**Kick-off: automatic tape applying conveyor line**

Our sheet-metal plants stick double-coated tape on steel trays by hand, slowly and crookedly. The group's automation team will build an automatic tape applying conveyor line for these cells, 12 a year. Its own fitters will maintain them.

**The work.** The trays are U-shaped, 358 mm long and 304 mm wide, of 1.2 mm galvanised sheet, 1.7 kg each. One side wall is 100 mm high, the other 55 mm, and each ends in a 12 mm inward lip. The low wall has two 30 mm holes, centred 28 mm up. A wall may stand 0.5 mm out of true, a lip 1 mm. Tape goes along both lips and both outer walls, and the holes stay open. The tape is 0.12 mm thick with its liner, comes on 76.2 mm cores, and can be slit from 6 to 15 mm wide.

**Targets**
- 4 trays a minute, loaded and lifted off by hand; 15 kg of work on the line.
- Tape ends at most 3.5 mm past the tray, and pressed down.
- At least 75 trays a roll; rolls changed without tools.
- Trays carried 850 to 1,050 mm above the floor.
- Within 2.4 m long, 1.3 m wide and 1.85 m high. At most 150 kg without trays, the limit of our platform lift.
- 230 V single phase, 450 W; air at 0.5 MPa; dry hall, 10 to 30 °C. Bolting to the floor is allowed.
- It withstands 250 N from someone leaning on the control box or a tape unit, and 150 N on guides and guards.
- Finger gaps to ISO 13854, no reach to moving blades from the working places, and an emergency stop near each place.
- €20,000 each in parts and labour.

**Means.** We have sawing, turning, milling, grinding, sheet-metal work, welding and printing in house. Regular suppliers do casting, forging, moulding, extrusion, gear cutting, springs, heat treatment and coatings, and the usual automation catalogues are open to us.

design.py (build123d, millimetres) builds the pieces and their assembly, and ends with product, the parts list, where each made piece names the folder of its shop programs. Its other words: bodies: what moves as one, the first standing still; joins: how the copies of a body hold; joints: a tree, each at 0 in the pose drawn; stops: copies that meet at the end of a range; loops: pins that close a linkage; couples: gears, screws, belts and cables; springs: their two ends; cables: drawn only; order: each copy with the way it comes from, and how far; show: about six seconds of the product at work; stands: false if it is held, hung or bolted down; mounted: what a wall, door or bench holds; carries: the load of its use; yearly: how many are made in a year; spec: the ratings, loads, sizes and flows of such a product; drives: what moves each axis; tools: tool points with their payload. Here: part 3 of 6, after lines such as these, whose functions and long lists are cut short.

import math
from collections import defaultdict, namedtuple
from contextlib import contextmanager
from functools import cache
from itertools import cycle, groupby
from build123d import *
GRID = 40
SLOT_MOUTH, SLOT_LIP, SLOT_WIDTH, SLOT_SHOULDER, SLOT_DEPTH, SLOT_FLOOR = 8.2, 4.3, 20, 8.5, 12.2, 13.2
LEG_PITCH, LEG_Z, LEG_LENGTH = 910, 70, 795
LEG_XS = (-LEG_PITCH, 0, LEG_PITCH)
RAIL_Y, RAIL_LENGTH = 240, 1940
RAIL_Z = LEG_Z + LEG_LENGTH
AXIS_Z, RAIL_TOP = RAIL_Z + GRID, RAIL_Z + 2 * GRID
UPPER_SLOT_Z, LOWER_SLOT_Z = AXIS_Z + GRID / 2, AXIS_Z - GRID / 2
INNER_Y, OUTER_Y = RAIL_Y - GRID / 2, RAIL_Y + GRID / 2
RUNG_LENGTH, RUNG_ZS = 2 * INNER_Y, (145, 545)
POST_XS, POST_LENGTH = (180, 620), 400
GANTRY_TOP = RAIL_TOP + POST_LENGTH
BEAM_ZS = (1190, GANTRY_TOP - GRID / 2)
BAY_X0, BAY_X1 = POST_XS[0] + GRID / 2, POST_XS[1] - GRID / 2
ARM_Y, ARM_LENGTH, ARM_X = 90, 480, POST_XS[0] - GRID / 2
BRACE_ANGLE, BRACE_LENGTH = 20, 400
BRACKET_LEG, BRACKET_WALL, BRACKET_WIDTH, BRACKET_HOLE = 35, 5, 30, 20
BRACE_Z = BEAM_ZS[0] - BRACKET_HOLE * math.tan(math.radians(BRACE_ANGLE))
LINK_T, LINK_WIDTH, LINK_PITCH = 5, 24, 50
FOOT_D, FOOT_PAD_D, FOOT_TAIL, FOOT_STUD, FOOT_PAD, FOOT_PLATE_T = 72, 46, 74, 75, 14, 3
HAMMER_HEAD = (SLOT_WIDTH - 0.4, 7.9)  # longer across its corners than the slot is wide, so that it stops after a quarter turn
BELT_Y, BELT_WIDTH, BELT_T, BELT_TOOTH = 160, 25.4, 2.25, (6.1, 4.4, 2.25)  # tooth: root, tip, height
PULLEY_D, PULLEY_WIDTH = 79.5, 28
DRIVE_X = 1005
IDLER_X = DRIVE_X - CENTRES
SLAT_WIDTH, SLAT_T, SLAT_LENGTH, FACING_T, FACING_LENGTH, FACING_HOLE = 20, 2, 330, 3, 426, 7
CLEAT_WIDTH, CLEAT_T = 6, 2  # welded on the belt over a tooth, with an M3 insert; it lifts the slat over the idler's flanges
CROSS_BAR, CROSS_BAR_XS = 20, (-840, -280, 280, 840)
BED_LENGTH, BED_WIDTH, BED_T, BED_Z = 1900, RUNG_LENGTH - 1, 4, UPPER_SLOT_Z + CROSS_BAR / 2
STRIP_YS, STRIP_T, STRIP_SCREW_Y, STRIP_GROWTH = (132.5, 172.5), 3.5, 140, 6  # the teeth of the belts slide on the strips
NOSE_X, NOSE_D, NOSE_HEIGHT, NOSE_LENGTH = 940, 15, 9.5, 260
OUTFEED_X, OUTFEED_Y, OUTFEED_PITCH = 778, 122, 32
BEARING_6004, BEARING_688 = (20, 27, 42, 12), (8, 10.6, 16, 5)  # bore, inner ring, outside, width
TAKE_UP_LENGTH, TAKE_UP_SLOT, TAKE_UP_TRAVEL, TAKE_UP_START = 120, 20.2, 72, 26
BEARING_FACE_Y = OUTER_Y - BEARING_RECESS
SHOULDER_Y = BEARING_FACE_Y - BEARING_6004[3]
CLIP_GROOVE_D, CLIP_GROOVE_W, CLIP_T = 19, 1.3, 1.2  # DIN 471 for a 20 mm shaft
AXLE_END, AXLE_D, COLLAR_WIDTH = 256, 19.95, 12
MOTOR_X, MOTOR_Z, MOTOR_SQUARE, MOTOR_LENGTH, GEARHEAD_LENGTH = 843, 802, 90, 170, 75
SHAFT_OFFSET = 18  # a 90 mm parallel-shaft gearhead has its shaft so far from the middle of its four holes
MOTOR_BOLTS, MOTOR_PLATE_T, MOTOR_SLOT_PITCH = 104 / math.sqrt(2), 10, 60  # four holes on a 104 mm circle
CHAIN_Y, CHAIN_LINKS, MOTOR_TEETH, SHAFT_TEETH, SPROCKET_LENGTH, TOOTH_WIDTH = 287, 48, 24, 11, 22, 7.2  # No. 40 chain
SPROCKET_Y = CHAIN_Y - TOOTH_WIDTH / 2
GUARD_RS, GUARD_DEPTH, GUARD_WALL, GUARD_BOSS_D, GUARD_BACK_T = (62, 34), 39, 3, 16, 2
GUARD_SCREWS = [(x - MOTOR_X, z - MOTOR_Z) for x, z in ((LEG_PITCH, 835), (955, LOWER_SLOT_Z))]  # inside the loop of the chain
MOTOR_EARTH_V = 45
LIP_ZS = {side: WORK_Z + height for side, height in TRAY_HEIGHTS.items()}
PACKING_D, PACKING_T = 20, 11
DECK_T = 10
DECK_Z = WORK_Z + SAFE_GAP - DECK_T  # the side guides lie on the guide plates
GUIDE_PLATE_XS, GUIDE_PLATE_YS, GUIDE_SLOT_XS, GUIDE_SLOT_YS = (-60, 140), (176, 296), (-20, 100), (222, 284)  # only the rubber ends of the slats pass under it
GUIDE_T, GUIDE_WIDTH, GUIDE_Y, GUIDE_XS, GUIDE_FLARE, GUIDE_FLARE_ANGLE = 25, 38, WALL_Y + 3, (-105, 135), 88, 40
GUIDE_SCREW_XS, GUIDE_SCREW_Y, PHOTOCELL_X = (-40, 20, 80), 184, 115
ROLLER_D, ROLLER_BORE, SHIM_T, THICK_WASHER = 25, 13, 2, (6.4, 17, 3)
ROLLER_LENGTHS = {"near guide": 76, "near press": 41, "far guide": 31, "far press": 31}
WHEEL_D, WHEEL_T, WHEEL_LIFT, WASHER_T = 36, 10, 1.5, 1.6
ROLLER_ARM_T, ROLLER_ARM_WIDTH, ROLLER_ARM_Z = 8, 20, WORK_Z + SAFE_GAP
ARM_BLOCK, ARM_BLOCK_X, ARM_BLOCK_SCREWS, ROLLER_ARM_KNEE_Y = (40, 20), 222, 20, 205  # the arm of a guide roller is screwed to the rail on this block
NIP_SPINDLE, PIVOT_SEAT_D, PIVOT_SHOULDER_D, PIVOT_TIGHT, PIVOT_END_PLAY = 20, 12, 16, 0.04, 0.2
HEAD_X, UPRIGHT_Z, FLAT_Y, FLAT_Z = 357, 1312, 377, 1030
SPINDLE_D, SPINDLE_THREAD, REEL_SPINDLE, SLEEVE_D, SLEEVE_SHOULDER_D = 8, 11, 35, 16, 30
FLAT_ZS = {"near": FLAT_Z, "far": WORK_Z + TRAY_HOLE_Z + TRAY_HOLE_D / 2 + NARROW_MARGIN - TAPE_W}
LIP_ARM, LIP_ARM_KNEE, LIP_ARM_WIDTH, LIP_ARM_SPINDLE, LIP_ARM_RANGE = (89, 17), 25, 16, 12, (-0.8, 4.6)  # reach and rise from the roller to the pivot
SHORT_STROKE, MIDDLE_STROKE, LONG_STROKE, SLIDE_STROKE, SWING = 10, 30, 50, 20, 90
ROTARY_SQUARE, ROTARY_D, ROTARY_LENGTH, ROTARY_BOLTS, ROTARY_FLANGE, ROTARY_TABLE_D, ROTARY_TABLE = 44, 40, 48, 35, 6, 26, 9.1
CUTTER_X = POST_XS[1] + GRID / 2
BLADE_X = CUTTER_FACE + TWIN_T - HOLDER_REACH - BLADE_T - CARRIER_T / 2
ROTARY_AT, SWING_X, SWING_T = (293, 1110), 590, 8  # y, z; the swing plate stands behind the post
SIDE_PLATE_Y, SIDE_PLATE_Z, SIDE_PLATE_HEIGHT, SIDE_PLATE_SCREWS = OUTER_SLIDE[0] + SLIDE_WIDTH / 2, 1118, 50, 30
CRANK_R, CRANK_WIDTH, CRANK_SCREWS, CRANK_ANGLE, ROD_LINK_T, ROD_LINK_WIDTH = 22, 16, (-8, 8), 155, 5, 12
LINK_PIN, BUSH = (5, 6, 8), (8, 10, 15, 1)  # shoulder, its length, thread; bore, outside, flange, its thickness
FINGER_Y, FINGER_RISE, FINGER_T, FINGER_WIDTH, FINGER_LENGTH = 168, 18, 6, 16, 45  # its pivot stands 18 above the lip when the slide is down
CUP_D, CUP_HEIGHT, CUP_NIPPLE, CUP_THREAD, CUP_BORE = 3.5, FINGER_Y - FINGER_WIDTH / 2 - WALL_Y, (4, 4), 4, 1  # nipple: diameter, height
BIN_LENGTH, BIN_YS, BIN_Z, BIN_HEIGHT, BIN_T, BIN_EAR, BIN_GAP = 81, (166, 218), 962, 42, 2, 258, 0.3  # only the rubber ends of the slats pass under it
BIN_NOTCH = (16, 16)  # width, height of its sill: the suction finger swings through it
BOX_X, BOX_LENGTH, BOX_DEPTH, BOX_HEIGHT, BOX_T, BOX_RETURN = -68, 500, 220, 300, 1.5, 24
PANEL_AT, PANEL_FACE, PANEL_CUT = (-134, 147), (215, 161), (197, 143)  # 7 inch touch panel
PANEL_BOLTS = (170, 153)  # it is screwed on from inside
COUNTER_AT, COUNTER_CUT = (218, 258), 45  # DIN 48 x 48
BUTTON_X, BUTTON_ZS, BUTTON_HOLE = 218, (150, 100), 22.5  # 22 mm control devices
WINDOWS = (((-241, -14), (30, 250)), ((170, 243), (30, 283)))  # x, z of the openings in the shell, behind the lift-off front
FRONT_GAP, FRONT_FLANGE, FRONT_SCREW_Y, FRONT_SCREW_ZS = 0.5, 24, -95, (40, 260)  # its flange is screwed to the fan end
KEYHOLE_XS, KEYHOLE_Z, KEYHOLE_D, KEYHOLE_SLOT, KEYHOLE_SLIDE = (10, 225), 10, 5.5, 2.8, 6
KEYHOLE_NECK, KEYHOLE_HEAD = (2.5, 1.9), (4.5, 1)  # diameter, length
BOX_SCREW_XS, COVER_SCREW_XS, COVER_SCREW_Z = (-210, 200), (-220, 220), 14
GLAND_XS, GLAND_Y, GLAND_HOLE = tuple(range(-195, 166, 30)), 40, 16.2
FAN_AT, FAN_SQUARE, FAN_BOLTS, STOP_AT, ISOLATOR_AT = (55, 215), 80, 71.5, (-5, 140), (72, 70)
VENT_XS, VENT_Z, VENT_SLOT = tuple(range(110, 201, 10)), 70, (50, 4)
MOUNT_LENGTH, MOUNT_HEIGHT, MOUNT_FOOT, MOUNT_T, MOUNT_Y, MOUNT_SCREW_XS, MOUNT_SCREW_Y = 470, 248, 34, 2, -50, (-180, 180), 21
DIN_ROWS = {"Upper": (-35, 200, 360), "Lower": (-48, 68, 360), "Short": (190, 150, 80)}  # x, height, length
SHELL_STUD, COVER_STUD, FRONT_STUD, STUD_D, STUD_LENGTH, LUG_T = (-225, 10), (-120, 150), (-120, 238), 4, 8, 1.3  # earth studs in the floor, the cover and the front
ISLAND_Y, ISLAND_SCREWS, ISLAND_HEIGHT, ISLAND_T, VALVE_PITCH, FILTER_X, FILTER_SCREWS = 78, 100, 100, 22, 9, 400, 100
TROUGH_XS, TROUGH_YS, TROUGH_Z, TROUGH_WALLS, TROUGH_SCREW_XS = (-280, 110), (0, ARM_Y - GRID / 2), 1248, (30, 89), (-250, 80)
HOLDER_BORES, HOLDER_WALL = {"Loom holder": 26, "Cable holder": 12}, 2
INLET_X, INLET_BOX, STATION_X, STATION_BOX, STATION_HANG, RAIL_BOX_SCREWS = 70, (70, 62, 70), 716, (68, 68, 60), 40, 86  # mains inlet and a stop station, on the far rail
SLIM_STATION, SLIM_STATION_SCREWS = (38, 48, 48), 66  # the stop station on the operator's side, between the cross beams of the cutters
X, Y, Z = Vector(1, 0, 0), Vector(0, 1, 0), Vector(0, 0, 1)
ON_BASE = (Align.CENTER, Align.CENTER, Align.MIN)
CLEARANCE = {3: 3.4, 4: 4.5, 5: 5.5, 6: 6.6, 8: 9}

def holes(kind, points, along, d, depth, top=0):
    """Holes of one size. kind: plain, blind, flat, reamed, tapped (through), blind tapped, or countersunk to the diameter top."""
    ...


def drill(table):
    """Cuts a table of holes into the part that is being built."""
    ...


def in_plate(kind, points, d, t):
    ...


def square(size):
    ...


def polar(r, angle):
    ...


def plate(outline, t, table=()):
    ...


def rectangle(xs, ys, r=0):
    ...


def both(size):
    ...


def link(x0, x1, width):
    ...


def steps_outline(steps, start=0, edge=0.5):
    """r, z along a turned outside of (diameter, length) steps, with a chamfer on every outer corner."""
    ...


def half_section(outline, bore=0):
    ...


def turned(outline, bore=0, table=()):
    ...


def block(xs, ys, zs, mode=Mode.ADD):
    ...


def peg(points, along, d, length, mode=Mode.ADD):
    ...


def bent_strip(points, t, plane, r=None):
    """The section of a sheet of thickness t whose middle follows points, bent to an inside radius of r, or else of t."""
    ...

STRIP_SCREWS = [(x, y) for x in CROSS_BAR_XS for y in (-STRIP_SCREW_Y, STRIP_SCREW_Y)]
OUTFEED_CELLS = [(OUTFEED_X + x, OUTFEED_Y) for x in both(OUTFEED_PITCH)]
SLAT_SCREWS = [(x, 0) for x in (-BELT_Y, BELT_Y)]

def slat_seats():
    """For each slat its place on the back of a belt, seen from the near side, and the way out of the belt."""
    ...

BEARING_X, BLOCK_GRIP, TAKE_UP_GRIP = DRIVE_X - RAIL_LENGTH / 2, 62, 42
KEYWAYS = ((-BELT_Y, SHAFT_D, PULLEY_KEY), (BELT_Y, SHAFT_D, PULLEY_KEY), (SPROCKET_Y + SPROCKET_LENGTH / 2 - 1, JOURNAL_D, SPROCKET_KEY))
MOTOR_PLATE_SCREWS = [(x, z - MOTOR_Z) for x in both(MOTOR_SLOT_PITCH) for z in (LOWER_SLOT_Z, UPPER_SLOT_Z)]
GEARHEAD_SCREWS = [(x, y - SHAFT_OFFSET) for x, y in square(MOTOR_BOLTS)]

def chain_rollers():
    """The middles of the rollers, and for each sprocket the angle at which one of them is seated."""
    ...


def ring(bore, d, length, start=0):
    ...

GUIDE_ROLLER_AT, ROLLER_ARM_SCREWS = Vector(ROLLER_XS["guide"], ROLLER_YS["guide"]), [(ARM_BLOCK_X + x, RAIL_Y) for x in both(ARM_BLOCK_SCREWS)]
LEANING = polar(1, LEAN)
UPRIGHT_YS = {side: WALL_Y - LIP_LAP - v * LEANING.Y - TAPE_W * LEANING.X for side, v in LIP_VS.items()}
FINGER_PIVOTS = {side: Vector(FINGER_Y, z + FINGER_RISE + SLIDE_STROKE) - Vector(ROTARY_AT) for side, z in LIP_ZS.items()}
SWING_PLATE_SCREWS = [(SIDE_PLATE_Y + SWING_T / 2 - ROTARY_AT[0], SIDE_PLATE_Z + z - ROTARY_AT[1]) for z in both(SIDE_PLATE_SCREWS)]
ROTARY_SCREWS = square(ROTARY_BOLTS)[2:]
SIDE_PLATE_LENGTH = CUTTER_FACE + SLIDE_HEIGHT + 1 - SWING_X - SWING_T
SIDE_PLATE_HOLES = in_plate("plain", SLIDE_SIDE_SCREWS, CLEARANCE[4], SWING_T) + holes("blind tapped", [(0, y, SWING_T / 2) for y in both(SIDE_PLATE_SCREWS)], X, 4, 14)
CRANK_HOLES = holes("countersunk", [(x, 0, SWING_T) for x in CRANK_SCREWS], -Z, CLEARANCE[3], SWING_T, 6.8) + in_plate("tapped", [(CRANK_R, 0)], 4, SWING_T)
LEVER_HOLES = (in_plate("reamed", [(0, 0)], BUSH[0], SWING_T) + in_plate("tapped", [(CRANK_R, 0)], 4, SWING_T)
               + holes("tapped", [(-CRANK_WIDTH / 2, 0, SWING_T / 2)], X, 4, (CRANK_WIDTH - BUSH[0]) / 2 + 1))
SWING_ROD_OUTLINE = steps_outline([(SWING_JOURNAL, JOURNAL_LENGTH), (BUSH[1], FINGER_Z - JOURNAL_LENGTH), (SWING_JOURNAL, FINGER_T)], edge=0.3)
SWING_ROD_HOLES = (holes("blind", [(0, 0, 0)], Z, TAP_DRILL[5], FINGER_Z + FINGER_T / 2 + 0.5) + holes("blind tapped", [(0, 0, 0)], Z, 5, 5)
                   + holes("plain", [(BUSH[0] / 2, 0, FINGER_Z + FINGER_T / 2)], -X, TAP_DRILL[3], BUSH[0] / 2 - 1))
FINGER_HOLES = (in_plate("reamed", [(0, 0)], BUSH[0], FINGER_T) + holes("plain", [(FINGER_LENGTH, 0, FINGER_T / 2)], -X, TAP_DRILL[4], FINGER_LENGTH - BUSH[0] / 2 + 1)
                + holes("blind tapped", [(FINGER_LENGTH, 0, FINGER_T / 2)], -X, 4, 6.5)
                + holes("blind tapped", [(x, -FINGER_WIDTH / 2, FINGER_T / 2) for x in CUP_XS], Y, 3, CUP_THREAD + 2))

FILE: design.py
def make_side_plate():
    return plate(rectangle((0, SIDE_PLATE_LENGTH), both(SIDE_PLATE_HEIGHT)), SWING_T, SIDE_PLATE_HOLES)


def swing_plate_holes(side):
    top, way = (SWING_T, -Z) if side == "near" else (0, Z)
    return (in_plate("tapped", ROTARY_SCREWS, 4, SWING_T) + in_plate("reamed", [tuple(FINGER_PIVOTS[side])[:2]], BUSH[1], SWING_T)
            + holes("countersunk", [(y, z, top) for y, z in SWING_PLATE_SCREWS], way, CLEARANCE[4], SWING_T, 9))


def swing_plate(side):
    pivot, edge, boss = FINGER_PIVOTS[side], ROTARY_SQUARE / 2 + 2, BUSH[2] / 2 + 3
    knee, top = SWING_PLATE_SCREWS[0][0] - 8, SWING_PLATE_SCREWS[1][1] + 8
    with BuildSketch() as outline:
        Polygon((edge, -edge), (edge, top), (knee, top), (knee, 0), pivot + (-boss, boss), pivot + (-boss, -boss), pivot + (boss, -boss), (knee, -edge), align=None)
        fillet(outline.vertices(), 3)
        Circle(ROTARY_TABLE_D / 2 + 0.5, mode=Mode.SUBTRACT)
    return plate(outline.sketch, SWING_T, swing_plate_holes(side))


def make_near_swing_plate():
    return swing_plate("near")


def make_far_swing_plate():
    return swing_plate("far")


def make_crank():
    return plate(link(CRANK_SCREWS[0], CRANK_R, CRANK_WIDTH), SWING_T, CRANK_HOLES)


def make_finger_lever():
    return plate(link(0, CRANK_R, CRANK_WIDTH), SWING_T, LEVER_HOLES)


def swing_link_holes(side):
    return in_plate("reamed", [(0, 0), (FINGER_PIVOTS[side].length, 0)], LINK_PIN[0], ROD_LINK_T)


def swing_link(side):
    return plate(link(0, FINGER_PIVOTS[side].length, ROD_LINK_WIDTH), ROD_LINK_T, swing_link_holes(side))


def make_near_swing_link():
    return swing_link("near")


def make_far_swing_link():
    return swing_link("far")


def make_swing_bush():
    bore, d, flange_d, flange_t = BUSH
    return turned([(flange_d / 2, -flange_t), (flange_d / 2, 0), (d / 2 + 0.02, 0), (d / 2 + 0.02, SWING_T + flange_t)], bore)


def make_swing_rod():
    """Hollow: the vacuum comes in on its axis, so that the swing doesn't move the hose."""
    return turned(SWING_ROD_OUTLINE, table=SWING_ROD_HOLES)


def make_suction_block():
    """Coated with PTFE. It stays 1 mm outside the blades and 8 mm from the tape: only its cups reach in between the blades."""
    with BuildSketch() as outline:
        Circle(FINGER_WIDTH / 2)
        add(rectangle((0, FINGER_LENGTH), both(FINGER_WIDTH)))
    return plate(outline.sketch, FINGER_T, FINGER_HOLES)


def make_cup_nipple():
    d, height = CUP_NIPPLE
    with BuildPart() as part:
        revolve(half_section([*shank(3, CUP_THREAD), (d / 2, 0), (d / 2, height)], CUP_BORE), Axis.Z)
        for x in both(d):
            block((x - 0.25, x + 0.25), both(d), (1, height), Mode.SUBTRACT)  # spanner flats
    return part.part


def make_suction_cup():
    """Silicone. It holds the offcut with 0.4 N while it is cut, and touches the adhesive only with its rim, which sticks with under 0.1 N.
    Over the collecting box the blow-off pushes inside that rim with 1.2 N."""
    foot, lip = CUP_NIPPLE[1], CUP_D / 2
    with BuildPart() as part:
        revolve(half_section([(1.4, foot), (1.4, CUP_HEIGHT - 2), (1.1, CUP_HEIGHT - 1.5), (lip, CUP_HEIGHT)], CUP_BORE), Axis.Z)
        revolve(half_section([(CUP_BORE / 2, CUP_HEIGHT - 1), (lip - 0.25, CUP_HEIGHT)]), Axis.Z, mode=Mode.SUBTRACT)
    return part.part


def make_push_in_fitting():
    return turned([(2.5, -3), (2.5, 0), (4.5, 0), (4.5, 13), (3.5, 13), (3.5, 15)], 2.5)


BIN_WIDTH, BIN_EAR_Z, BIN_NOTCH_XS = BIN_YS[1] - BIN_YS[0], 10, [BLADE_X - CUTTER_X + x for x in both(BIN_NOTCH[0])]


def make_far_collecting_box():
    """x = 0 is the face of the post that its ear is screwed to; y = 0 is its side toward the trays."""
    t, edge = BIN_T, 2 * BIN_T + BIN_GAP
    x0, x1 = t - BIN_LENGTH, t
    with BuildPart() as part:
        extrude(bent_strip([(x0 + t / 2, BIN_HEIGHT), (x0 + t / 2, t / 2), (x1 - t / 2, t / 2), (x1 - t / 2, BIN_HEIGHT)], t, Plane.XZ.offset(-edge)), BIN_WIDTH - 2 * edge, dir=Y)
        extrude(bent_strip([(t / 2, BIN_HEIGHT), (t / 2, t / 2), (BIN_WIDTH - t / 2, t / 2), (BIN_WIDTH - t / 2, BIN_HEIGHT)], t, Plane.YZ.offset(x0 + edge)), BIN_LENGTH - 2 * edge, dir=X)
        block((0, t), (edge, BIN_EAR - BIN_YS[0]), (BIN_EAR_Z, BIN_HEIGHT))
        block(BIN_NOTCH_XS, (0, t), (BIN_NOTCH[1], BIN_HEIGHT), Mode.SUBTRACT)
        drill(holes("plain", [(0, RAIL_Y - BIN_YS[0], (BIN_EAR_Z + BIN_HEIGHT) / 2)], X, CLEARANCE[6], t))
    return part.part


def make_near_collecting_box():
    with BuildPart() as part:
        add(mirror(make_far_collecting_box(), Plane.XZ, mode=Mode.PRIVATE))
    return part.part


def make_valve_island():
    with BuildPart() as part:
        block(both(30), both(ISLAND_SCREWS + 14), (0, 5))
        block(both(ISLAND_HEIGHT), both(ISLAND_SCREWS - 14), (0, ISLAND_T))
        with Locations((0, 0, ISLAND_T)), GridLocations(0, VALVE_PITCH, 1, 9):
            Box(50, VALVE_PITCH - 0.6, 20, align=ON_BASE)
        drill(in_plate("plain", [(0, y) for y in both(ISLAND_SCREWS)], CLEARANCE[6], 5))
    return part.part


def make_air_unit():
    with BuildPart() as part:
        block(both(24), both(FILTER_SCREWS + 16), (0, 5))
        block((-18, 22), both(80), (0, 40))
        peg([(22, -20, 20)], X, 34, 70)  # filter bowl
        peg([(22, 20, 20)], X, 28, 40)  # coil of the dump valve
        peg([(2, -20, 40)], Z, 32, 14)  # gauge
        drill(in_plate("plain", [(0, y) for y in both(FILTER_SCREWS)], CLEARANCE[6], 5))
    return part.part


# ---------------------------------------------------------------- control box: x from its middle, z from its floor

BOX_FACE, BOX_FRONT, BOX_BACK, BOX_INSIDE = -BOX_DEPTH / 2, BOX_T - BOX_DEPTH / 2, BOX_DEPTH / 2 - BOX_T, BOX_LENGTH - 2 * BOX_T
BOX_SCREWS = [(x, y) for x in BOX_SCREW_XS for y in (-ARM_Y, ARM_Y)]
COVER_SCREWS = [(x, z) for x in COVER_SCREW_XS for z in (COVER_SCREW_Z, BOX_HEIGHT - COVER_SCREW_Z)]
PANEL_SCREWS = [(PANEL_AT[0] + x, PANEL_AT[1] + z) for x in both(PANEL_BOLTS[0]) for z in both(PANEL_BOLTS[1])]
CLINCH_HOLE = 5.4
KEYHOLES = [(x, z) for x in KEYHOLE_XS for z in (KEYHOLE_Z, BOX_HEIGHT - KEYHOLE_Z)]
FRONT_SCREWS = [(FRONT_SCREW_Y, z) for z in FRONT_SCREW_ZS]

BOX_FRONT_HOLES = ([((BUTTON_X, z), BUTTON_HOLE) for z in BUTTON_ZS] + [(p, CLEARANCE[3]) for p in PANEL_SCREWS] + [(p, CLINCH_HOLE) for p in KEYHOLES]
                   + [(FRONT_STUD, STUD_D)])
BOX_FLOOR_HOLES = ([(p, CLEARANCE[6]) for p in BOX_SCREWS] + [((x, GLAND_Y), GLAND_HOLE) for x in GLAND_XS]
                   + [((x, MOUNT_Y + MOUNT_SCREW_Y), CLEARANCE[4]) for x in MOUNT_SCREW_XS] + [(SHELL_STUD, STUD_D)])


def shell_openings():
    with BuildSketch() as openings:
        for xs, zs in WINDOWS:
            add(rectangle(xs, zs, 2))
        with Locations([(x - KEYHOLE_SLIDE, z) for x, z in KEYHOLES]):
            Circle(KEYHOLE_D / 2)
            add(link(0, KEYHOLE_SLIDE, KEYHOLE_SLOT))
    return openings.sketch


def front_openings():
    with BuildSketch() as openings:
        with Locations(PANEL_AT):
            Rectangle(*PANEL_CUT)
        with Locations(COUNTER_AT):
            Rectangle(COUNTER_CUT, COUNTER_CUT)
        for centre, d in BOX_FRONT_HOLES:
            with Locations(centre):
                Circle(d / 2)
    return openings.sketch


def make_box_shell():
    e = BOX_T / 2
    path = [(BOX_BACK - e, BOX_RETURN), (BOX_BACK - e, e), (BOX_FRONT + e, e), (BOX_FRONT + e, BOX_HEIGHT - e), (BOX_BACK - e, BOX_HEIGHT - e), (BOX_BACK - e, BOX_HEIGHT - BOX_RETURN)]
    with BuildPart() as part:
        extrude(bent_strip(path, BOX_T, Plane.YZ), BOX_INSIDE / 2, both=True)
        with BuildSketch(Plane.XZ.offset(-BOX_FRONT)):
            add(shell_openings())
        extrude(amount=BOX_T, dir=Y, mode=Mode.SUBTRACT)
        drill([h for p, d in BOX_FLOOR_HOLES for h in in_plate("plain", [p], d, BOX_T)])
        drill(holes("plain", [(x, BOX_BACK, z) for x, z in COVER_SCREWS], -Y, CLINCH_HOLE, BOX_T))
    return part.part


def make_box_front():
    """It carries the touch panel, the counter and the buttons, which are fitted and wired in the open. With its two screws out
    it slides 6 mm toward the fan end, and lifts off on the slack of their leads."""
    e = BOX_T / 2
    path = [(BOX_LENGTH / 2, BOX_FACE + e), (-BOX_LENGTH / 2 - e, BOX_FACE + e), (-BOX_LENGTH / 2 - e, BOX_FACE + FRONT_FLANGE)]
    with BuildPart() as part:
        extrude(bent_strip(path, BOX_T, Plane.XY.offset(FRONT_GAP)), BOX_HEIGHT - 2 * FRONT_GAP, dir=Z)
        with BuildSketch(Plane.XZ.offset(-BOX_FACE)):
            add(front_openings())
        extrude(amount=BOX_T, dir=Y, mode=Mode.SUBTRACT)
        drill(holes("plain", [(-BOX_LENGTH / 2, y, z) for y, z in FRONT_SCREWS], -X, CLEARANCE[4], BOX_T))
    return part.part


def make_keyhole_stud():
    return turned(steps_outline([(CLINCH_HOLE, BOX_T), KEYHOLE_NECK, KEYHOLE_HEAD], edge=0))


def make_box_end():
    return plate(rectangle((BOX_FRONT, BOX_BACK), (0, BOX_HEIGHT), 2 * BOX_T), BOX_T)


FAN_SCREWS = [(FAN_AT[0] + y, FAN_AT[1] + z) for y, z in square(FAN_BOLTS)]


def make_box_fan_end():
    with BuildPart() as part:
        with BuildSketch():
            add(rectangle((BOX_FRONT + BOX_T, BOX_BACK), (0, BOX_HEIGHT), 2 * BOX_T))  # its front seam is ground round, for the bend of the front
            with Locations(STOP_AT, ISOLATOR_AT):
                Circle(BUTTON_HOLE / 2, mode=Mode.SUBTRACT)
            with Locations(FAN_AT), GridLocations(0, 8, 1, 8):
                SlotOverall(58, 5, mode=Mode.SUBTRACT)
        extrude(amount=BOX_T)
        drill(in_plate("plain", FAN_SCREWS, CLEARANCE[4], BOX_T) + in_plate("plain", FRONT_SCREWS, CLINCH_HOLE, BOX_T))
    return part.part


def make_box_cover():
    with BuildPart() as part:
        with BuildSketch():
            add(rectangle(both(BOX_LENGTH), (0, BOX_HEIGHT), 2))
            with Locations([(x, VENT_Z) for x in VENT_XS]):
                SlotOverall(*VENT_SLOT, rotation=90, mode=Mode.SUBTRACT)
        extrude(amount=BOX_T)
        drill(in_plate("plain", COVER_SCREWS, CLEARANCE[4], BOX_T) + in_plate("plain", [COVER_STUD], STUD_D, BOX_T))
    return part.part


DIN_SCREWS = [(x + end, z) for x, z, length in DIN_ROWS.values() for end in both(length - 14)]
EARTH_STUD = (-120, 118)
MOUNT_HOLES = [(p, CLINCH_HOLE) for p in DIN_SCREWS + [EARTH_STUD]]


def make_mounting_plate():
    e = MOUNT_T / 2
    with BuildPart() as part:
        extrude(bent_strip([(-e, MOUNT_HEIGHT), (-e, e), (MOUNT_FOOT, e)], MOUNT_T, Plane.YZ), MOUNT_LENGTH / 2, both=True)
        drill([h for (x, z), d in MOUNT_HOLES for h in holes("plain", [(x, 0, z)], -Y, d, MOUNT_T)])
        drill(in_plate("plain", [(x, MOUNT_SCREW_Y) for x in MOUNT_SCREW_XS], CLINCH_HOLE, MOUNT_T))
    return part.part


DIN_WIDTH, DIN_HEIGHT = 35, 7.5  # top-hat rail to EN 60715


def din_rail(length):
    half = [(12.5, 1), (12.5, DIN_HEIGHT), (DIN_WIDTH / 2, DIN_HEIGHT), (DIN_WIDTH / 2, DIN_HEIGHT - 1), (13.5, DIN_HEIGHT - 1), (13.5, 0)]
    with BuildPart() as part:
        with BuildSketch(Plane.YZ):
            Polygon(*half, *[(-y, z) for y, z in reversed(half)], align=None)
        extrude(amount=length / 2, both=True)
        drill(in_plate("plain", [(x, 0) for x in both(length - 14)], CLEARANCE[4], 1))
    return part.part


def make_upper_din_rail():
    return din_rail(DIN_ROWS["Upper"][2])


def make_lower_din_rail():
    return din_rail(DIN_ROWS["Lower"][2])


def make_short_din_rail():
    return din_rail(DIN_ROWS["Short"][2])


DIN_UNITS = {"Breaker": (36, 85, 70), "Safety relay": (23, 99, 112), "Contactor": (45, 77, 86), "Inverter": (68, 128, 110), "Power supply": (63, 125, 113),
             "Stepper driver": (30, 118, 76), "Controller": (110, 90, 75), "Earth row": (52, 52, 45), "Fuse row": (41, 62, 58),
             "Terminal row": (73, 52, 45)}  # width, height, depth


def din_unit(width, height, depth):
    """A device that clips on a top-hat rail, with a row of terminals stepped back along its top and bottom."""
    # the hooks of the clip and the single terminals are left out
    with BuildPart() as part:
        block(both(width), both(height), (3, depth - 14))
        block(both(width), both(height - 28), (3, depth))
        block(both(width), both(DIN_WIDTH), (3, DIN_HEIGHT), Mode.SUBTRACT)
    return part.part


def make_breaker():
    return din_unit(*DIN_UNITS["Breaker"])


def make_safety_relay():
    return din_unit(*DIN_UNITS["Safety relay"])


def make_contactor():
    return din_unit(*DIN_UNITS["Contactor"])


def make_inverter():
    return din_unit(*DIN_UNITS["Inverter"])


def make_power_supply():
    return din_unit(*DIN_UNITS["Power supply"])


def make_stepper_driver():
    return din_unit(*DIN_UNITS["Stepper driver"])


def make_controller():
    return din_unit(*DIN_UNITS["Controller"])


def make_terminal_row():
    return din_unit(*DIN_UNITS["Terminal row"])


def make_earth_row():
    return din_unit(*DIN_UNITS["Earth row"])


def make_fuse_row():
    return din_unit(*DIN_UNITS["Fuse row"])


PANEL_THREADS = holes("flat", [(x, y, 0) for x in both(PANEL_BOLTS[0]) for y in both(PANEL_BOLTS[1])], Z, 3, 5.2)


def make_touch_panel():
    with BuildPart() as part:
        extrude(rectangle(both(PANEL_FACE[0]), both(PANEL_FACE[1]), 3), 6)
        block(both(156), (-38, 56), (5.4, 6), Mode.SUBTRACT)  # screen
        with Locations((0, -52, 6)), GridLocations(22, 0, 6, 1):
            Cylinder(3, 1, mode=Mode.SUBTRACT)  # lamps
        block(both(PANEL_CUT[0] - 0.2), both(PANEL_CUT[1] - 0.2), (-36, 0))
        drill(PANEL_THREADS)
    return part.part


def make_counter():
    with BuildPart() as part:
        block(both(48), both(48), (0, 2))
        block(both(COUNTER_CUT - 0.2), both(COUNTER_CUT - 0.2), (-52, 0))
    return part.part


def panel_device(head):  # without the clamp nut behind the panel
    return turned([(11.2, -40), (11.2, 0), *head])


def make_push_button():
    return panel_device([(12.5, 0), (12.5, 2), (10, 2), (10, 3)])


MUSHROOM = [(15, 0), (15, 8), (8, 8), (8, 16), (20, 16), (20, 24), (14, 29)]


def make_emergency_stop():
    return panel_device(MUSHROOM)


def make_main_switch():
    with BuildPart() as part:
        add(panel_device([(20, 0), (20, 6)]))
        block(both(8), both(36), (6, 22))
    return part.part


def rail_box(size, hang=0, pitch=RAIL_BOX_SCREWS):
    """A housing with two lugs that is screwed to a slot; x is up."""
    height, width, depth = size
    with BuildPart() as part:
        extrude(rectangle([x - hang for x in both(height)], both(width), 5), depth)
        extrude(rectangle((-12 - hang, 12), both(pitch + 16), 3), 5)
        drill(in_plate("plain", [(0, y) for y in both(pitch)], CLEARANCE[6], 5))
    return part.part


def make_mains_inlet():
    """IEC 60309, 16 A: the cord's coupler hangs from it, outside the frame."""
    shroud = [(-INLET_BOX[0] / 2, 0, INLET_BOX[2] / 2)]
    with BuildPart() as part:
        add(rail_box(INLET_BOX))
        peg(shroud, -X, 48, 37)
        peg(shroud, -X, 44, 37, Mode.SUBTRACT)
    return part.part


def make_stop_station():
    return rail_box(STATION_BOX, STATION_HANG)


def make_stop_station_button():
    return turned(MUSHROOM)


def make_slim_stop_station():
    return rail_box(SLIM_STATION, pitch=SLIM_STATION_SCREWS)


def make_slim_stop_station_button():
    return turned(MUSHROOM)


def make_cable_trough():
    (front, back), (lip, wall), e = TROUGH_YS, TROUGH_WALLS, BOX_T / 2
    with BuildPart() as part:
        extrude(bent_strip([(front + e, lip), (front + e, e), (back - e, e), (back - e, wall)], BOX_T, Plane.YZ.offset(TROUGH_XS[0])), TROUGH_XS[1] - TROUGH_XS[0], dir=X)
        drill(holes("plain", [(x, back, BEAM_ZS[1] - TROUGH_Z) for x in TROUGH_SCREW_XS], -Y, CLEARANCE[6], BOX_T))
    return part.part


def holder(bore):
    """It locks in a slot with a quarter turn, and its strap closes round the cables; x lies across the slot."""
    with BuildPart() as part:
        add(hammer_head())
        peg([(0, 0, -SLOT_LIP)], Z, 7.8, SLOT_LIP)
        block(both(14), both(10), (0, HOLDER_WALL))
        for d, mode in ((bore + 2 * HOLDER_WALL - 0.4, Mode.ADD), (bore, Mode.SUBTRACT)):
            peg([(0, -4, HOLDER_WALL + bore / 2 + 0.1)], Y, d, 8, mode)
    return part.part


def make_loom_holder():
    return holder(HOLDER_BORES["Loom holder"])


def make_cable_holder():
    return holder(HOLDER_BORES["Cable holder"])


FAN_THREADS = holes("flat", [(x, y, 0) for x, y in square(FAN_BOLTS)], Z, 4, 25)


def make_fan():
    with BuildPart() as part:
        extrude(rectangle(both(FAN_SQUARE), both(FAN_SQUARE), 4), 25)
        peg([(0, 0, 0)], Z, 76, 25, Mode.SUBTRACT)
        peg([(0, 0, 3)], Z, 32, 22)
        with Locations((0, 0, 23)), PolarLocations(0, 2):
            Box(78, 4, 4)
            Box(4, 78, 4)
        drill(FAN_THREADS)
    return part.part


def make_cable_gland():  # without the insert that grips its cables
    with BuildPart() as part:
        revolve(half_section([(8, -8), (8, 0), (7.6, 0), (7.6, 5.5), (10.6, 5.5), (10.6, 19), (7.6, 25)]), Axis.Z)
        with BuildSketch():
            RegularPolygon(9.5, 6, major_radius=False)
        extrude(amount=3.5)
        peg([(0, 0, -8)], Z, 9, 33, Mode.SUBTRACT)
    return part.part


# ---------------------------------------------------------------- fasteners

def socket_screw(outline, key, depth):
    with BuildPart() as part:
        revolve(half_section(outline), Axis.Z)
        with BuildSketch(Plane.XY.offset(outline[-1][1])):
            RegularPolygon(key / 2, 6, major_radius=False)
        extrude(amount=-depth, mode=Mode.SUBTRACT)
    return part.part


def shank(d, length, top=0):
    return [(d / 2 - 0.35, -length), (d / 2, 0.35 - length), (d / 2, top)]


def make_cap_screw(d, length):
    head, key = {3: (5.5, 2.5), 4: (7, 3), 5: (8.5, 4), 6: (10, 5), 8: (13, 6)}[d]
    return socket_screw([*shank(d, length), (head / 2, 0), (head / 2, 0.9 * d), (head / 2 - 0.1 * d, d)], key, 0.55 * d)


def make_button_screw(d, length):
    head, key = {3: (5.7, 2), 4: (7.6, 2.5), 6: (10.5, 4)}[d]
    return socket_screw([*shank(d, length), (head / 2, 0), (head / 2, 0.1 * d), (0.42 * head, 0.3 * d), (0.62 * key, 0.55 * d)], key, 0.33 * d)


def make_countersunk_screw(d, length):
    return socket_screw([*shank(d, length, -0.62 * d), (1.12 * d, 0)], 0.625 * d, 0.45 * d)


def make_set_screw(d, length):
    return socket_screw(shank(d, length), d / 2, 0.45 * d)


def shoulder_screw(length, d=SPINDLE_D, thread_length=SPINDLE_THREAD):
    """ISO 7379; z = 0 is the end of the shoulder."""
    thread_d, head, height, key = {5: (4, 9, 4, 2.5), 8: (6, 13, 5.5, 4)}[d]
    r = d / 2 - 0.02
    return socket_screw([*shank(thread_d, thread_length), (r, 0), (r, length), (head / 2, length), (head / 2, length + height - 0.5), (head / 2 - 0.5, length + height)], key, 0.6 * height)


def make_lip_arm_spindle():
    return shoulder_screw(LIP_ARM_SPINDLE)


def make_link_pin():
    d, length, thread_length = LINK_PIN
    return shoulder_screw(length, d, thread_length)


def make_reel_spindle():
    return shoulder_screw(REEL_SPINDLE)


def make_nip_arm_spindle():
    return shoulder_screw(NIP_SPINDLE)


ROLLER_SETS = {"near guide": "Near", "near press": "Near press", "far guide": "Far", "far press": "Far"}  # which race tube and spindle each roller takes
ROLLER_SPINDLES = {ROLLER_SETS[name]: length + 2 * SHIM_T for name, length in ROLLER_LENGTHS.items()}


def make_near_roller_spindle():
    return shoulder_screw(ROLLER_SPINDLES["Near"])


def make_near_press_roller_spindle():
    return shoulder_screw(ROLLER_SPINDLES["Near press"])


def make_far_roller_spindle():
    return shoulder_screw(ROLLER_SPINDLES["Far"])


def hexagon_nut(d, flats, height):
    with BuildPart() as part:
        with BuildSketch():
            RegularPolygon(flats / 2, 6, major_radius=False)
            Circle(d / 2, mode=Mode.SUBTRACT)
        extrude(amount=height)
    return part.part


def make_lock_nut():
    return hexagon_nut(10, 16, 8.4)


def make_blade_nut():
    return hexagon_nut(3, 5.5, 2.4)


def make_gland_nut():
    return hexagon_nut(16, 20, 4)


def hammer_head():
    """Two corners are rounded, so that it can be turned to the right in the slot until the other two meet the walls."""
    with BuildPart() as part:
        with BuildSketch(Plane.XY.offset(-SLOT_LIP)) as head:
            Rectangle(*HAMMER_HEAD)
            fillet([v for v in head.vertices() if v.X * v.Y < 0], 4.5)
        extrude(amount=0.1 + SLOT_LIP - SLOT_SHOULDER)
    return part.part


def make_hammer_nut():
    """z = 0 is the face of the profile, and x lies across the slot."""
    with BuildPart() as part:
        add(hammer_head())
        peg([(0, 0, -SLOT_LIP)], Z, 7.8, 3.3)
        peg([(0, 0, 0)], -Z, 6, SLOT_DEPTH, Mode.SUBTRACT)
    return part.part


def make_foot_washer():
    return ring(10.5, 20, 2)


def make_large_washer():
    return ring(6.4, 18, WASHER_T)


def make_spindle_washer():
    return ring(6.4, 12, WASHER_T)


def make_thick_washer():
    return ring(*THICK_WASHER)


def make_pivot_washer():
    return ring(8.4, 16, WASHER_T)


def make_strip_washer():
    return ring(4.3, 12, 1)


LUG_REACH = 14


def ring_lug(d):
    return plate(link(0, LUG_REACH, 2 * d), LUG_T, in_plate("plain", [(0, 0)], d + 0.3, LUG_T))


def make_earth_lug():
    return ring_lug(4)


def make_frame_lug():
    return ring_lug(6)


def make_earth_stud():
    return turned([(STUD_D / 2, 0), (STUD_D / 2, STUD_LENGTH - 0.45), (STUD_D / 2 - 0.45, STUD_LENGTH)])


def make_earth_nut():
    return hexagon_nut(4, 7, 3.2)


def make_clinch_nut():
    return turned([(CLINCH_HOLE / 2, -0.9), (CLINCH_HOLE / 2, 0), (3.95, 0), (3.95, 2)], 4)


# ---------------------------------------------------------------- where each copy stands, and the order of assembly

class Frame:
    """Coordinates of a unit. In a left-handed frame a piece is turned over about its own plane of symmetry."""

    def __init__(self, origin, u, v, w):
        self.origin, self.axes, self.hand = Vector(origin), (u, v, w), round(u.cross(v).dot(w))

    def way(self, p):
        return sum((axis * k for axis, k in zip(self.axes, Vector(p))), Vector())

    def at(self, p):
        return self.origin + self.way(p)

    def pose(self, p, z=Z, x=None, y=None):
        across = self.way(y).cross(self.way(z)) if y else self.way(x) if x else None
        return Plane(self.at(p), x_dir=across, z_dir=self.way(z)).location

    def lay(self, p, x, y, t):
        """A plate of thickness t that fills the room from p toward x cross y."""
        normal = self.way(x).cross(self.way(y))
        turned_over = normal.dot(self.way(x.cross(y))) < 0
        return Plane(self.at(p) - normal * t * turned_over, x_dir=self.way(x), z_dir=normal).location


WORLD = Frame((0, 0, 0), X, Y, Z)
SIDES = {"near": Frame((0, 0, 0), X, -Y, Z), "far": WORLD}
HEADS = {f"{side} upright": Frame(f.at((HEAD_X, UPRIGHT_YS[side], UPRIGHT_Z)), X, f.way((0, LEANING.Y, LEANING.X)), f.way((0, LEANING.X, -LEANING.Y))) for side, f in SIDES.items()}
HEADS |= {f"{side} flat": Frame(f.at((HEAD_X, FLAT_Y, FLAT_ZS[side])), X, f.way(Y), Z) for side, f in SIDES.items()}
NARROW_HEAD = "far flat"
CABINET = Frame((BOX_X, 0, GANTRY_TOP), X, Y, Z)
PLACES, BODIES, STEPS = defaultdict(list), defaultdict(list, frame=[]), [[]]
JOINS, JOINTS, STOPS, LOOPS, COUPLES, SPRINGS, DRIVES, TOOLS, SCREWS, BARS = [], [], [], [], [], [], [], [], {}, {}
TWIN_SIZES = {SHORT_STROKE: "Short", MIDDLE_STROKE: "Middle", LONG_STROKE: "Long"}
SCREW_STANDARDS = {"Cap screw": "ISO4762", "Button screw": "ISO7380", "Countersunk screw": "ISO10642", "Set screw": "ISO4026"}


def copy_of(piece, place, body="frame"):
    PLACES[piece].append(place)
    BODIES[body].append(f"{piece}-{len(PLACES[piece])}")
    return BODIES[body][-1]


def put(copies, way, travel=60, then=None, **how):
    """Seen from its place, a copy comes along way, and before that along then."""
    way_in = {"path": [list(way * travel), list(then)]} if then else {"from": list(way), "travel": travel}
    STEPS[-1].append({"put": list(copies), **way_in, **how})
    return copies


def fit(piece, place, way, travel=60, body="frame"):
    return put([copy_of(piece, place, body)], way, travel)[0]


def thread_in(piece, place, how="threaded"):
    name = copy_of(piece, place)
    STEPS[-1].append({"put": [name], "in_place": how})
    return name


@contextmanager
def on_the_bench(name, way, travel, then=None):
    STEPS.append([])
    yield
    steps = STEPS.pop()
    STEPS[-1].append({"group": name, "steps": steps})
    put(["@" + name], way, travel, then)


def screws(f, d, length, points, out, kind="Cap screw", body="frame", then=None):
    """Set screws, jack screws, spindles and all screws on moving parts get medium thread locker."""
    piece = f"{kind} M{d}x{length}"
    SCREWS[piece] = f"{SCREW_STANDARDS[kind]} M{d}x{length}"
    return put([copy_of(piece, f.pose(p, out), body) for p in points], f.way(out), length + (BOX_RETURN if then else 4), then)


def hammer_nuts(f, points, out, across, piece="Hammer nut"):
    return [put([copy_of(piece, f.pose(p, out, across))], f.way(out), 12, turn={"at": list(f.at(p)), "axis": list(f.way(out)), "angle": 90})[0] for p in points]


def joint(name, kind, f, p, axis, on="frame", **more):
    JOINTS.append({"name": name, "type": kind, "on": on, "moves": name, "at": list(f.at(p)), "axis": list(f.way(axis)), **more})


def actuator(name, pieces, f, p, x, z, stroke, newtons, on="frame"):
    """An air cylinder or slide table at 0.5 MPa, pushing along x."""
    case, rods = put([copy_of(pieces[0], f.pose(p, z, x), on), copy_of(pieces[1], f.pose(p, z, x), name)], f.way(z), 30)
    joint(name, "slide", f, p, x, on, range=[0, stroke])
    DRIVES.append({"joint": name, "by": [case, rods], "rated": newtons, "peak": newtons, "speed": 300})


def angle_bracket(f, corner, a, b):
    corner = Vector(corner)
    fit("Angle bracket", f.lay(corner - a.cross(b) * BRACKET_WIDTH / 2, a, b, BRACKET_WIDTH), f.way(b), 60)
    screws(f, 6, 16, [corner + a * BRACKET_HOLE + b * BRACKET_WALL], b)
    screws(f, 6, 16, [corner + b * BRACKET_HOLE + a * BRACKET_WALL], a)


def frame_screws(f, points, out, depth=GRID, then=None):
    """Through a profile of that depth into the core of the next; points lie on its outer face. Tightened to 14 N m."""
    screws(f, 8, 45 if depth == GRID else 90, [Vector(p) - out * SLOT_DEPTH for p in points], out, then=then)


def build_stand():
    for x in LEG_XS:
        for f in SIDES.values():
            fit("Levelling foot", WORLD.pose(f.at((x, RAIL_Y, 0)), Z, -Y), Z)
            fit("Lock nut", f.pose((x, RAIL_Y, LEG_Z - 10.4)), Z, 35)
            fit("Foot washer", f.pose((x, RAIL_Y, LEG_Z - 2)), Z, 35)
            fit("Leg", f.pose((x, RAIL_Y, LEG_Z), Z, y=-Y), Z, 30)
        for z in RUNG_ZS:
            holds_a_tie = x != 0 and z == RUNG_ZS[0]
            fit("Cross beam" if holds_a_tie else "Rung", WORLD.pose((x, -INNER_Y, z), Y, -X if x > 0 else X), X)
        for f in SIDES.values():
            frame_screws(f, [(x, OUTER_Y, z) for z in RUNG_ZS], Y)
    for way in (-1, 1):
        fit("Tie", WORLD.pose((way * (LEG_PITCH - GRID / 2), 0, RUNG_ZS[0]), -way * X, Y), Z)
        frame_screws(WORLD, [(way * (LEG_PITCH + GRID / 2), 0, RUNG_ZS[0])], way * X)
    under = RUNG_ZS[0] - GRID / 2
    hammer_nuts(WORLD, [(x, 0, under) for x in (-LINK_PITCH, LINK_PITCH)], -Z, Y)
    hammer_nuts(WORLD, [(0, 0, under)], -Z, X)
    fit("Tie plate", WORLD.pose((0, 0, under - LINK_T), Z, X), -Z, 20)
    screws(WORLD, 6, 16, [(k * LINK_PITCH, 0, under - LINK_T) for k in (-1, 0, 1)], -Z)
    for side, f in SIDES.items():
        BARS[f"{side} rail"] = fit(f"{side.capitalize()} rail", WORLD.pose(f.at((-RAIL_LENGTH / 2, RAIL_Y, AXIS_Z)), X, Y), Z)
        frame_screws(f, [(x, RAIL_Y, RAIL_TOP) for x in LEG_XS], Z, 2 * GRID)
    put([copy_of("Cross bar", WORLD.pose((x, -INNER_Y, UPPER_SLOT_Z), Y, y=Z)) for x in CROSS_BAR_XS], Z)
    for f in SIDES.values():
        frame_screws(f, [(x, OUTER_Y, UPPER_SLOT_Z) for x in CROSS_BAR_XS], Y)
    bed = fit("Bed", WORLD.pose((0, 0, BED_Z), Z, X), Z)
    put([copy_of("Outfeed photocell", WORLD.pose((x, y, BED_Z), -Z, X)) for x, y in OUTFEED_CELLS], -Z, 10)
    for y, out in ((INNER_Y, -Y), (OUTER_Y, Y)):
        JOINS.append([fit("Grommet", WORLD.pose((OUTFEED_X, y, AXIS_Z), out), out, 8), BARS["far rail"], "snap"])
    put([copy_of("Wear strip", WORLD.pose((0, 0, BED_Z + BED_T), Z, f.hand * X)) for f in SIDES.values()], Z)
    put([copy_of("Strip washer", WORLD.pose((x, y, BED_Z + BED_T + STRIP_T))) for x, y in STRIP_SCREWS], Z, 10)
    screws(WORLD, 4, 16, [(x, y, BED_Z + BED_T + STRIP_T + 1) for x, y in STRIP_SCREWS], Z, "Button screw")  # only snug, and locked
    JOINS.append([fit("Nose bar", WORLD.pose((NOSE_X, 0, BED_Z + BED_T), Z, Y), Z), bed, "glue"])
    put([copy_of("Floor anchor", WORLD.pose((x, y - FOOT_TAIL, FOOT_PLATE_T))) for x in LEG_XS for y in (-RAIL_Y, RAIL_Y)], Z, 20)  # once the stand is level


def build_conveyor():
    _, motor_key, shaft_key = chain_rollers()
    shaft = Frame((DRIVE_X, 0, AXIS_Z), Vector(polar(1, shaft_key).X, 0, polar(1, shaft_key).Y), Y.cross(Vector(polar(1, shaft_key).X, 0, polar(1, shaft_key).Y)), Y)
    key_top = lambda d, key: d / 2 - key[3] + key[1]
    joint("conveyor", "hinge", shaft, (0, 0, 0), Z)
    with on_the_bench("drive end", X, 120):
        spindle = fit("Drive shaft", shaft.pose((0, 0, 0), Z, X), Z, body="conveyor")
        for z, d, key in KEYWAYS[:2]:
            fit("Pulley key", shaft.pose((d / 2 - key[3], 0, z), X, Z), shaft.way(X), 15, "conveyor")
            fit("Drive pulley", shaft.pose((0, 0, z), Z, X), Y * math.copysign(1, z), 180, "conveyor")
            screws(shaft, 5, 12, [(key_top(d, key) + 12, 0, z)], X, "Set screw", "conveyor")
        for f, groove in zip(SIDES.values(), (-BEARING_FACE_Y - CLIP_T, BEARING_FACE_Y)):
            housing = fit("Bearing block", f.pose((RAIL_LENGTH / 2, INNER_Y, AXIS_Z), Y, X), f.way(Y), 100)
            seat = f.pose((DRIVE_X, SHOULDER_Y, AXIS_Z), Y, X)
            inner, outer = put([copy_of("Shaft bearing inner", seat, "conveyor"), copy_of("Shaft bearing outer", seat)], f.way(Y), 70)
            JOINS.extend([[inner, spindle, "press"], [outer, housing, "press"]])
            JOINS.append([fit("Circlip", shaft.pose((0, 0, groove), Z, X), f.way(Y), 60, "conveyor"), spindle, "snap"])
    with on_the_bench("idler end", -X, 120):
        fit("Idler axle", WORLD.pose((IDLER_X, 0, AXIS_Z), Y, X), Z)
        for side, f in SIDES.items():
            centre = (IDLER_X, BELT_Y, AXIS_Z)
            put([copy_of("Idler bearing", f.pose(centre, Y, X)), copy_of("Idler", f.pose(centre, Y, X), f"{side} idler")], f.way(Y), 130)
            joint(f"{side} idler", "hinge", WORLD, f.at(centre), Y)
            collar_y = BELT_Y + PULLEY_WIDTH / 2 + 1
            fit("Shaft collar", f.pose((IDLER_X, collar_y, AXIS_Z), Y, -X), f.way(Y), 100)
            screws(f, 5, 6, [(IDLER_X - AXLE_D / 2 - 6, collar_y + COLLAR_WIDTH / 2, AXIS_Z)], -X, "Set screw")
            fit("Take-up block", f.pose((-RAIL_LENGTH / 2, INNER_Y, AXIS_Z), Y, -X), f.way(Y))
            screws(f, 8, 100, [(-RAIL_LENGTH / 2 - TAKE_UP_LENGTH, RAIL_Y, AXIS_Z)], -X)  # jack screw
    belts = Frame(((DRIVE_X + IDLER_X) / 2, 0, AXIS_Z), X, Z, -Y)
    for k, (side, f) in enumerate(SIDES.items(), 1):
        screws(f, 8, 80, [(RAIL_LENGTH / 2 + BLOCK_GRIP, RAIL_Y, z) for z in (LOWER_SLOT_Z, UPPER_SLOT_Z)], X)
        screws(f, 8, 60, [(-RAIL_LENGTH / 2 - TAKE_UP_GRIP, RAIL_Y, z) for z in (LOWER_SLOT_Z, UPPER_SLOT_Z)], -X)
        belt = thread_in("Timing belt", belts.pose((0, 0, f.way(Y).Y * -BELT_Y), Z, X))
        COUPLES.append({"follows": f"{side} idler", "drive": "conveyor", "between": [f"Idler-{k}", f"Drive pulley-{k}"], "belt": belt})
    for out, seats in groupby(slat_seats(), lambda seat: seat[1]):
        tops = [place + out * (CLEAT_T + SLAT_T) for place, _ in seats]
        slats = put([copy_of("Slat", belts.pose(top - out * SLAT_T, out, Z)) for top in tops], belts.way(out), 15)
        facings = put([copy_of("Slat facing", belts.pose(top, out, Z)) for top in tops], belts.way(out), 10)  # bonded on the bench, with primer
        JOINS.extend([facing, slat, "glue"] for facing, slat in zip(facings, slats))
        screws(belts, 3, 6, [top + Z * w for top in tops for w, _ in SLAT_SCREWS], out, "Button screw")

    motor = Frame((MOTOR_X, OUTER_Y, MOTOR_Z), X, Z, Y)
    key_way = polar(1, motor_key)
    hammer_nuts(motor, [(x, z, 0) for x, z in MOTOR_PLATE_SCREWS], Z, Y)
    fit("Motor plate", motor.pose((0, 0, 0), Z, y=Y), Y)
    screws(motor, 6, 20, [(x, z, MOTOR_PLATE_T) for x, z in MOTOR_PLATE_SCREWS], Z, "Countersunk screw")
    fit("Frame lug", motor.pose((0, MOTOR_EARTH_V, 0), -Z, -X), -Y, 10)
    screws(motor, 6, 10, [(0, MOTOR_EARTH_V, -LUG_T)], -Z, "Button screw")
    motor_face = Vector(0, -SHAFT_OFFSET, -GEARHEAD_LENGTH)
    _, case, _, output = put([copy_of("Gearhead", motor.pose((0, 0, 0), Z, y=Y)), copy_of("Conveyor motor", motor.pose(motor_face, Z, y=Y)),
                              copy_of("Motor encoder", motor.pose(motor_face - Z * MOTOR_LENGTH, -Z)), copy_of("Gearhead shaft", motor.pose((0, 0, 0), Z, key_way), "gearmotor")], -Y)
    screws(motor, 6, 20, [(x, z, MOTOR_PLATE_T) for x, z in GEARHEAD_SCREWS], Z, "Countersunk screw")
    hammer_nuts(motor, [(*GUARD_SCREWS[0], 0)], Z, X)
    hammer_nuts(motor, [(*GUARD_SCREWS[1], 0)], Z, Y)
    put([copy_of("Packing", motor.pose((u, v, 0))) for u, v in GUARD_SCREWS], Y, 15)
    fit("Guard back", motor.lay((0, 0, PACKING_T), X, Y, GUARD_BACK_T), Y, 40)
    large = fit("Motor sprocket", motor.pose((0, 0, SPROCKET_Y - OUTER_Y), Z, key_way), Y, 30, "gearmotor")
    screw_y = SPROCKET_Y + SPROCKET_LENGTH - 7
    screws(motor, 5, 12, [key_way * (9.5 + 12) + Z * (screw_y - OUTER_Y)], key_way, "Set screw", "gearmotor")
    z, d, key = KEYWAYS[2]
    fit("Sprocket key", shaft.pose((d / 2 - key[3], 0, z), X, Z), shaft.way(X), 15, "conveyor")
    small = fit("Shaft sprocket", shaft.pose((0, 0, SPROCKET_Y), Z, X), Y, 30, "conveyor")
    screws(shaft, 5, 5, [(key_top(d, key) + 5, 0, screw_y)], X, "Set screw", "conveyor")
    chain = thread_in("Chain", WORLD.pose((MOTOR_X, CHAIN_Y, MOTOR_Z), -Y, X))
    guard_face = PACKING_T + GUARD_BACK_T + GUARD_DEPTH
    fit("Chain guard", motor.pose((0, 0, guard_face), -Z, X), Y, 60)
    put([copy_of("Large washer", motor.pose((u, v, guard_face))) for u, v in GUARD_SCREWS], Y, 10)
    screws(motor, 6, 65, [(u, v, guard_face + WASHER_T) for u, v in GUARD_SCREWS], Z)
    joint("gearmotor", "hinge", motor, (0, 0, 0), Z)
    COUPLES.append({"follows": "gearmotor", "drive": "conveyor", "between": [large, small], "belt": chain})
    DRIVES.append({"joint": "conveyor", "by": [case, output], "rated": 5.5, "peak": 8, "speed": 588, "brake": True})

def build_gantry():
    for side, f in SIDES.items():
        BARS[f"{side} post"], _ = put([copy_of("Post", f.pose((x, RAIL_Y, RAIL_TOP), Z, y=-Y)) for x in POST_XS], Z)
        frame_screws(f, [(x, RAIL_Y, RAIL_Z) for x in POST_XS], -Z, 2 * GRID)
    for x, inward in zip(POST_XS, (X, -X)):
        for z in BEAM_ZS:
            BARS[x, z] = fit("Top beam" if (x, z) == (POST_XS[0], BEAM_ZS[1]) else "Cross beam", WORLD.pose((x, -INNER_Y, z), Y, inward), -inward)
    for f in SIDES.values():
        frame_screws(f, [(x, OUTER_Y, z) for x in POST_XS for z in BEAM_ZS], Y)
    _, BARS["top"] = put([copy_of("Gantry beam", WORLD.pose((BAY_X0, 0, z), X, Y)) for z in BEAM_ZS], Y)
    for x, out in ((ARM_X, -X), (CUTTER_X, X)):
        frame_screws(WORLD, [(x, 0, z) for z in BEAM_ZS], out)
    slope = polar(1, BRACE_ANGLE)
    rising, square_to_it = Vector(-slope.X, 0, slope.Y), Vector(slope.Y, 0, slope.X)
    link_z = BEAM_ZS[1] - LINK_PITCH
    link_x = ARM_X - (link_z - BRACE_Z) * slope.X / slope.Y
    for y in (-ARM_Y, ARM_Y):
        back = y + GRID / 2
        fit("Box arm", WORLD.pose((ARM_X, y, BEAM_ZS[1]), -X, Y), -X)
        frame_screws(WORLD, [(BAY_X0, y, BEAM_ZS[1])], X, then=Z * GRID)
        fit("Brace", WORLD.pose((ARM_X, y, BRACE_Z), rising, y=square_to_it), -Z)
        hammer_nuts(WORLD, [(link_x, back, BEAM_ZS[1])], Y, Z)
        hammer_nuts(WORLD, [(link_x, back, link_z), (ARM_X - BRACKET_HOLE, back, BEAM_ZS[0])], Y, square_to_it)
        hammer_nuts(WORLD, [(ARM_X, back + BRACKET_HOLE, BEAM_ZS[0])], -X, Z)
        fit("Brace link", WORLD.pose((link_x, back, link_z), Y, Z), Y, 20)
        screws(WORLD, 6, 16, [(link_x, back + LINK_T, z) for z in (link_z, BEAM_ZS[1])], Y)
        angle_bracket(WORLD, (ARM_X, back, BEAM_ZS[0]), -X, Y)


def build_roller(name, f, seat, lip, on="frame"):
    """An upright roller on the arm at seat; lip is the height of the tray's lip."""
    (side, duty), length, body = name.split(), ROLLER_LENGTHS[name], f"{name} roller"
    foot, lip = seat + Z * THICK_WASHER[2], Vector(seat.X, seat.Y, lip)
    fit("Thick washer", f.pose(seat), Z, 20, on)
    fit("Shim ring", f.pose(foot), Z, 20, on)
    with on_the_bench(body, Z, 20):
        tube = fit(body.capitalize(), f.pose(foot + Z * SHIM_T), Z, body=body)
        fit(f"{ROLLER_SETS[name]} race tube", f.pose(foot + Z * (SHIM_T + BEARING_688[3])), Z, length, on)
        if duty == "press":
            piece, way = ("Press tyre", Z) if side == "near" else ("Short press tyre", -Z)  # it is rolled on over the shorter shoulder
            JOINS.append([fit(piece, f.pose(lip), way, 40, body), tube, "press"])
        else:
            fit("Lip wheel", f.pose(lip + Z * WHEEL_LIFT, Z, Y), Z, 15, body)
            screws(f, 4, 5, [lip + Vector(0, ROLLER_D / 2 + 5, WHEEL_LIFT + WHEEL_T / 2)], Y, "Set screw", body)
        for z, out in ((SHIM_T, -Z), (SHIM_T + length - BEARING_688[3], Z)):
            _, outer = put([copy_of("Roller bearing inner", f.pose(foot + Z * z), on), copy_of("Roller bearing outer", f.pose(foot + Z * z), body)], out, 10)
            JOINS.append([outer, tube, "press"])
    fit("Shim ring", f.pose(foot + Z * (SHIM_T + length)), Z, 20, on)
    fit(f"{ROLLER_SETS[name]} roller spindle", f.pose(foot), Z, length + 16, on)
    joint(body, "hinge", f, foot, Z, on)


def build_guides(side, f):
    deck_top, arm_top = DECK_Z + DECK_T, ROLLER_ARM_Z + ROLLER_ARM_T
    hammer_nuts(f, [(x, RAIL_Y, RAIL_TOP) for x in GUIDE_SLOT_XS], Z, Y)
    put([copy_of("Guide packing", f.pose((x, RAIL_Y, RAIL_TOP))) for x in GUIDE_SLOT_XS], Z, 20)
    fit("Guide plate", f.lay((0, 0, DECK_Z), X, Y, DECK_T), Z, 20)
    put([copy_of("Large washer", f.pose((x, RAIL_Y, deck_top))) for x in GUIDE_SLOT_XS], Z, 10)
    screws(f, 6, 45, [(x, RAIL_Y, deck_top + WASHER_T) for x in GUIDE_SLOT_XS], Z, "Button screw")
    fit("Side guide", f.lay((0, 0, deck_top), X, Y, GUIDE_T), Z, 20)
    put([copy_of("Large washer", f.pose((x, GUIDE_SCREW_Y, deck_top + GUIDE_T))) for x in GUIDE_SCREW_XS], Z, 10)
    screws(f, 6, 35, [(x, GUIDE_SCREW_Y, deck_top + GUIDE_T + WASHER_T) for x in GUIDE_SCREW_XS], Z, "Button screw")
    if side == "far":
        fit("Photocell", f.pose((PHOTOCELL_X, GUIDE_Y + GUIDE_WIDTH, deck_top + GUIDE_T / 2), Y, X), Y, 35)
    hammer_nuts(f, [(x, y, RAIL_TOP) for x, y in ROLLER_ARM_SCREWS], Z, Y)
    fit("Arm block", f.pose((ARM_BLOCK_X, RAIL_Y, RAIL_TOP), Z, X), Z, 20)
    fit("Roller arm", f.lay((0, 0, ROLLER_ARM_Z), X, Y, ROLLER_ARM_T), Z, 20)
    screws(f, 6, 50, [(x, y, arm_top) for x, y in ROLLER_ARM_SCREWS], Z)
    build_roller(f"{side} guide", f, GUIDE_ROLLER_AT + Z * arm_top, LIP_ZS[side])


def to_width(piece, head):
    return f"Narrow {piece.lower()}" if head == NARROW_HEAD else piece
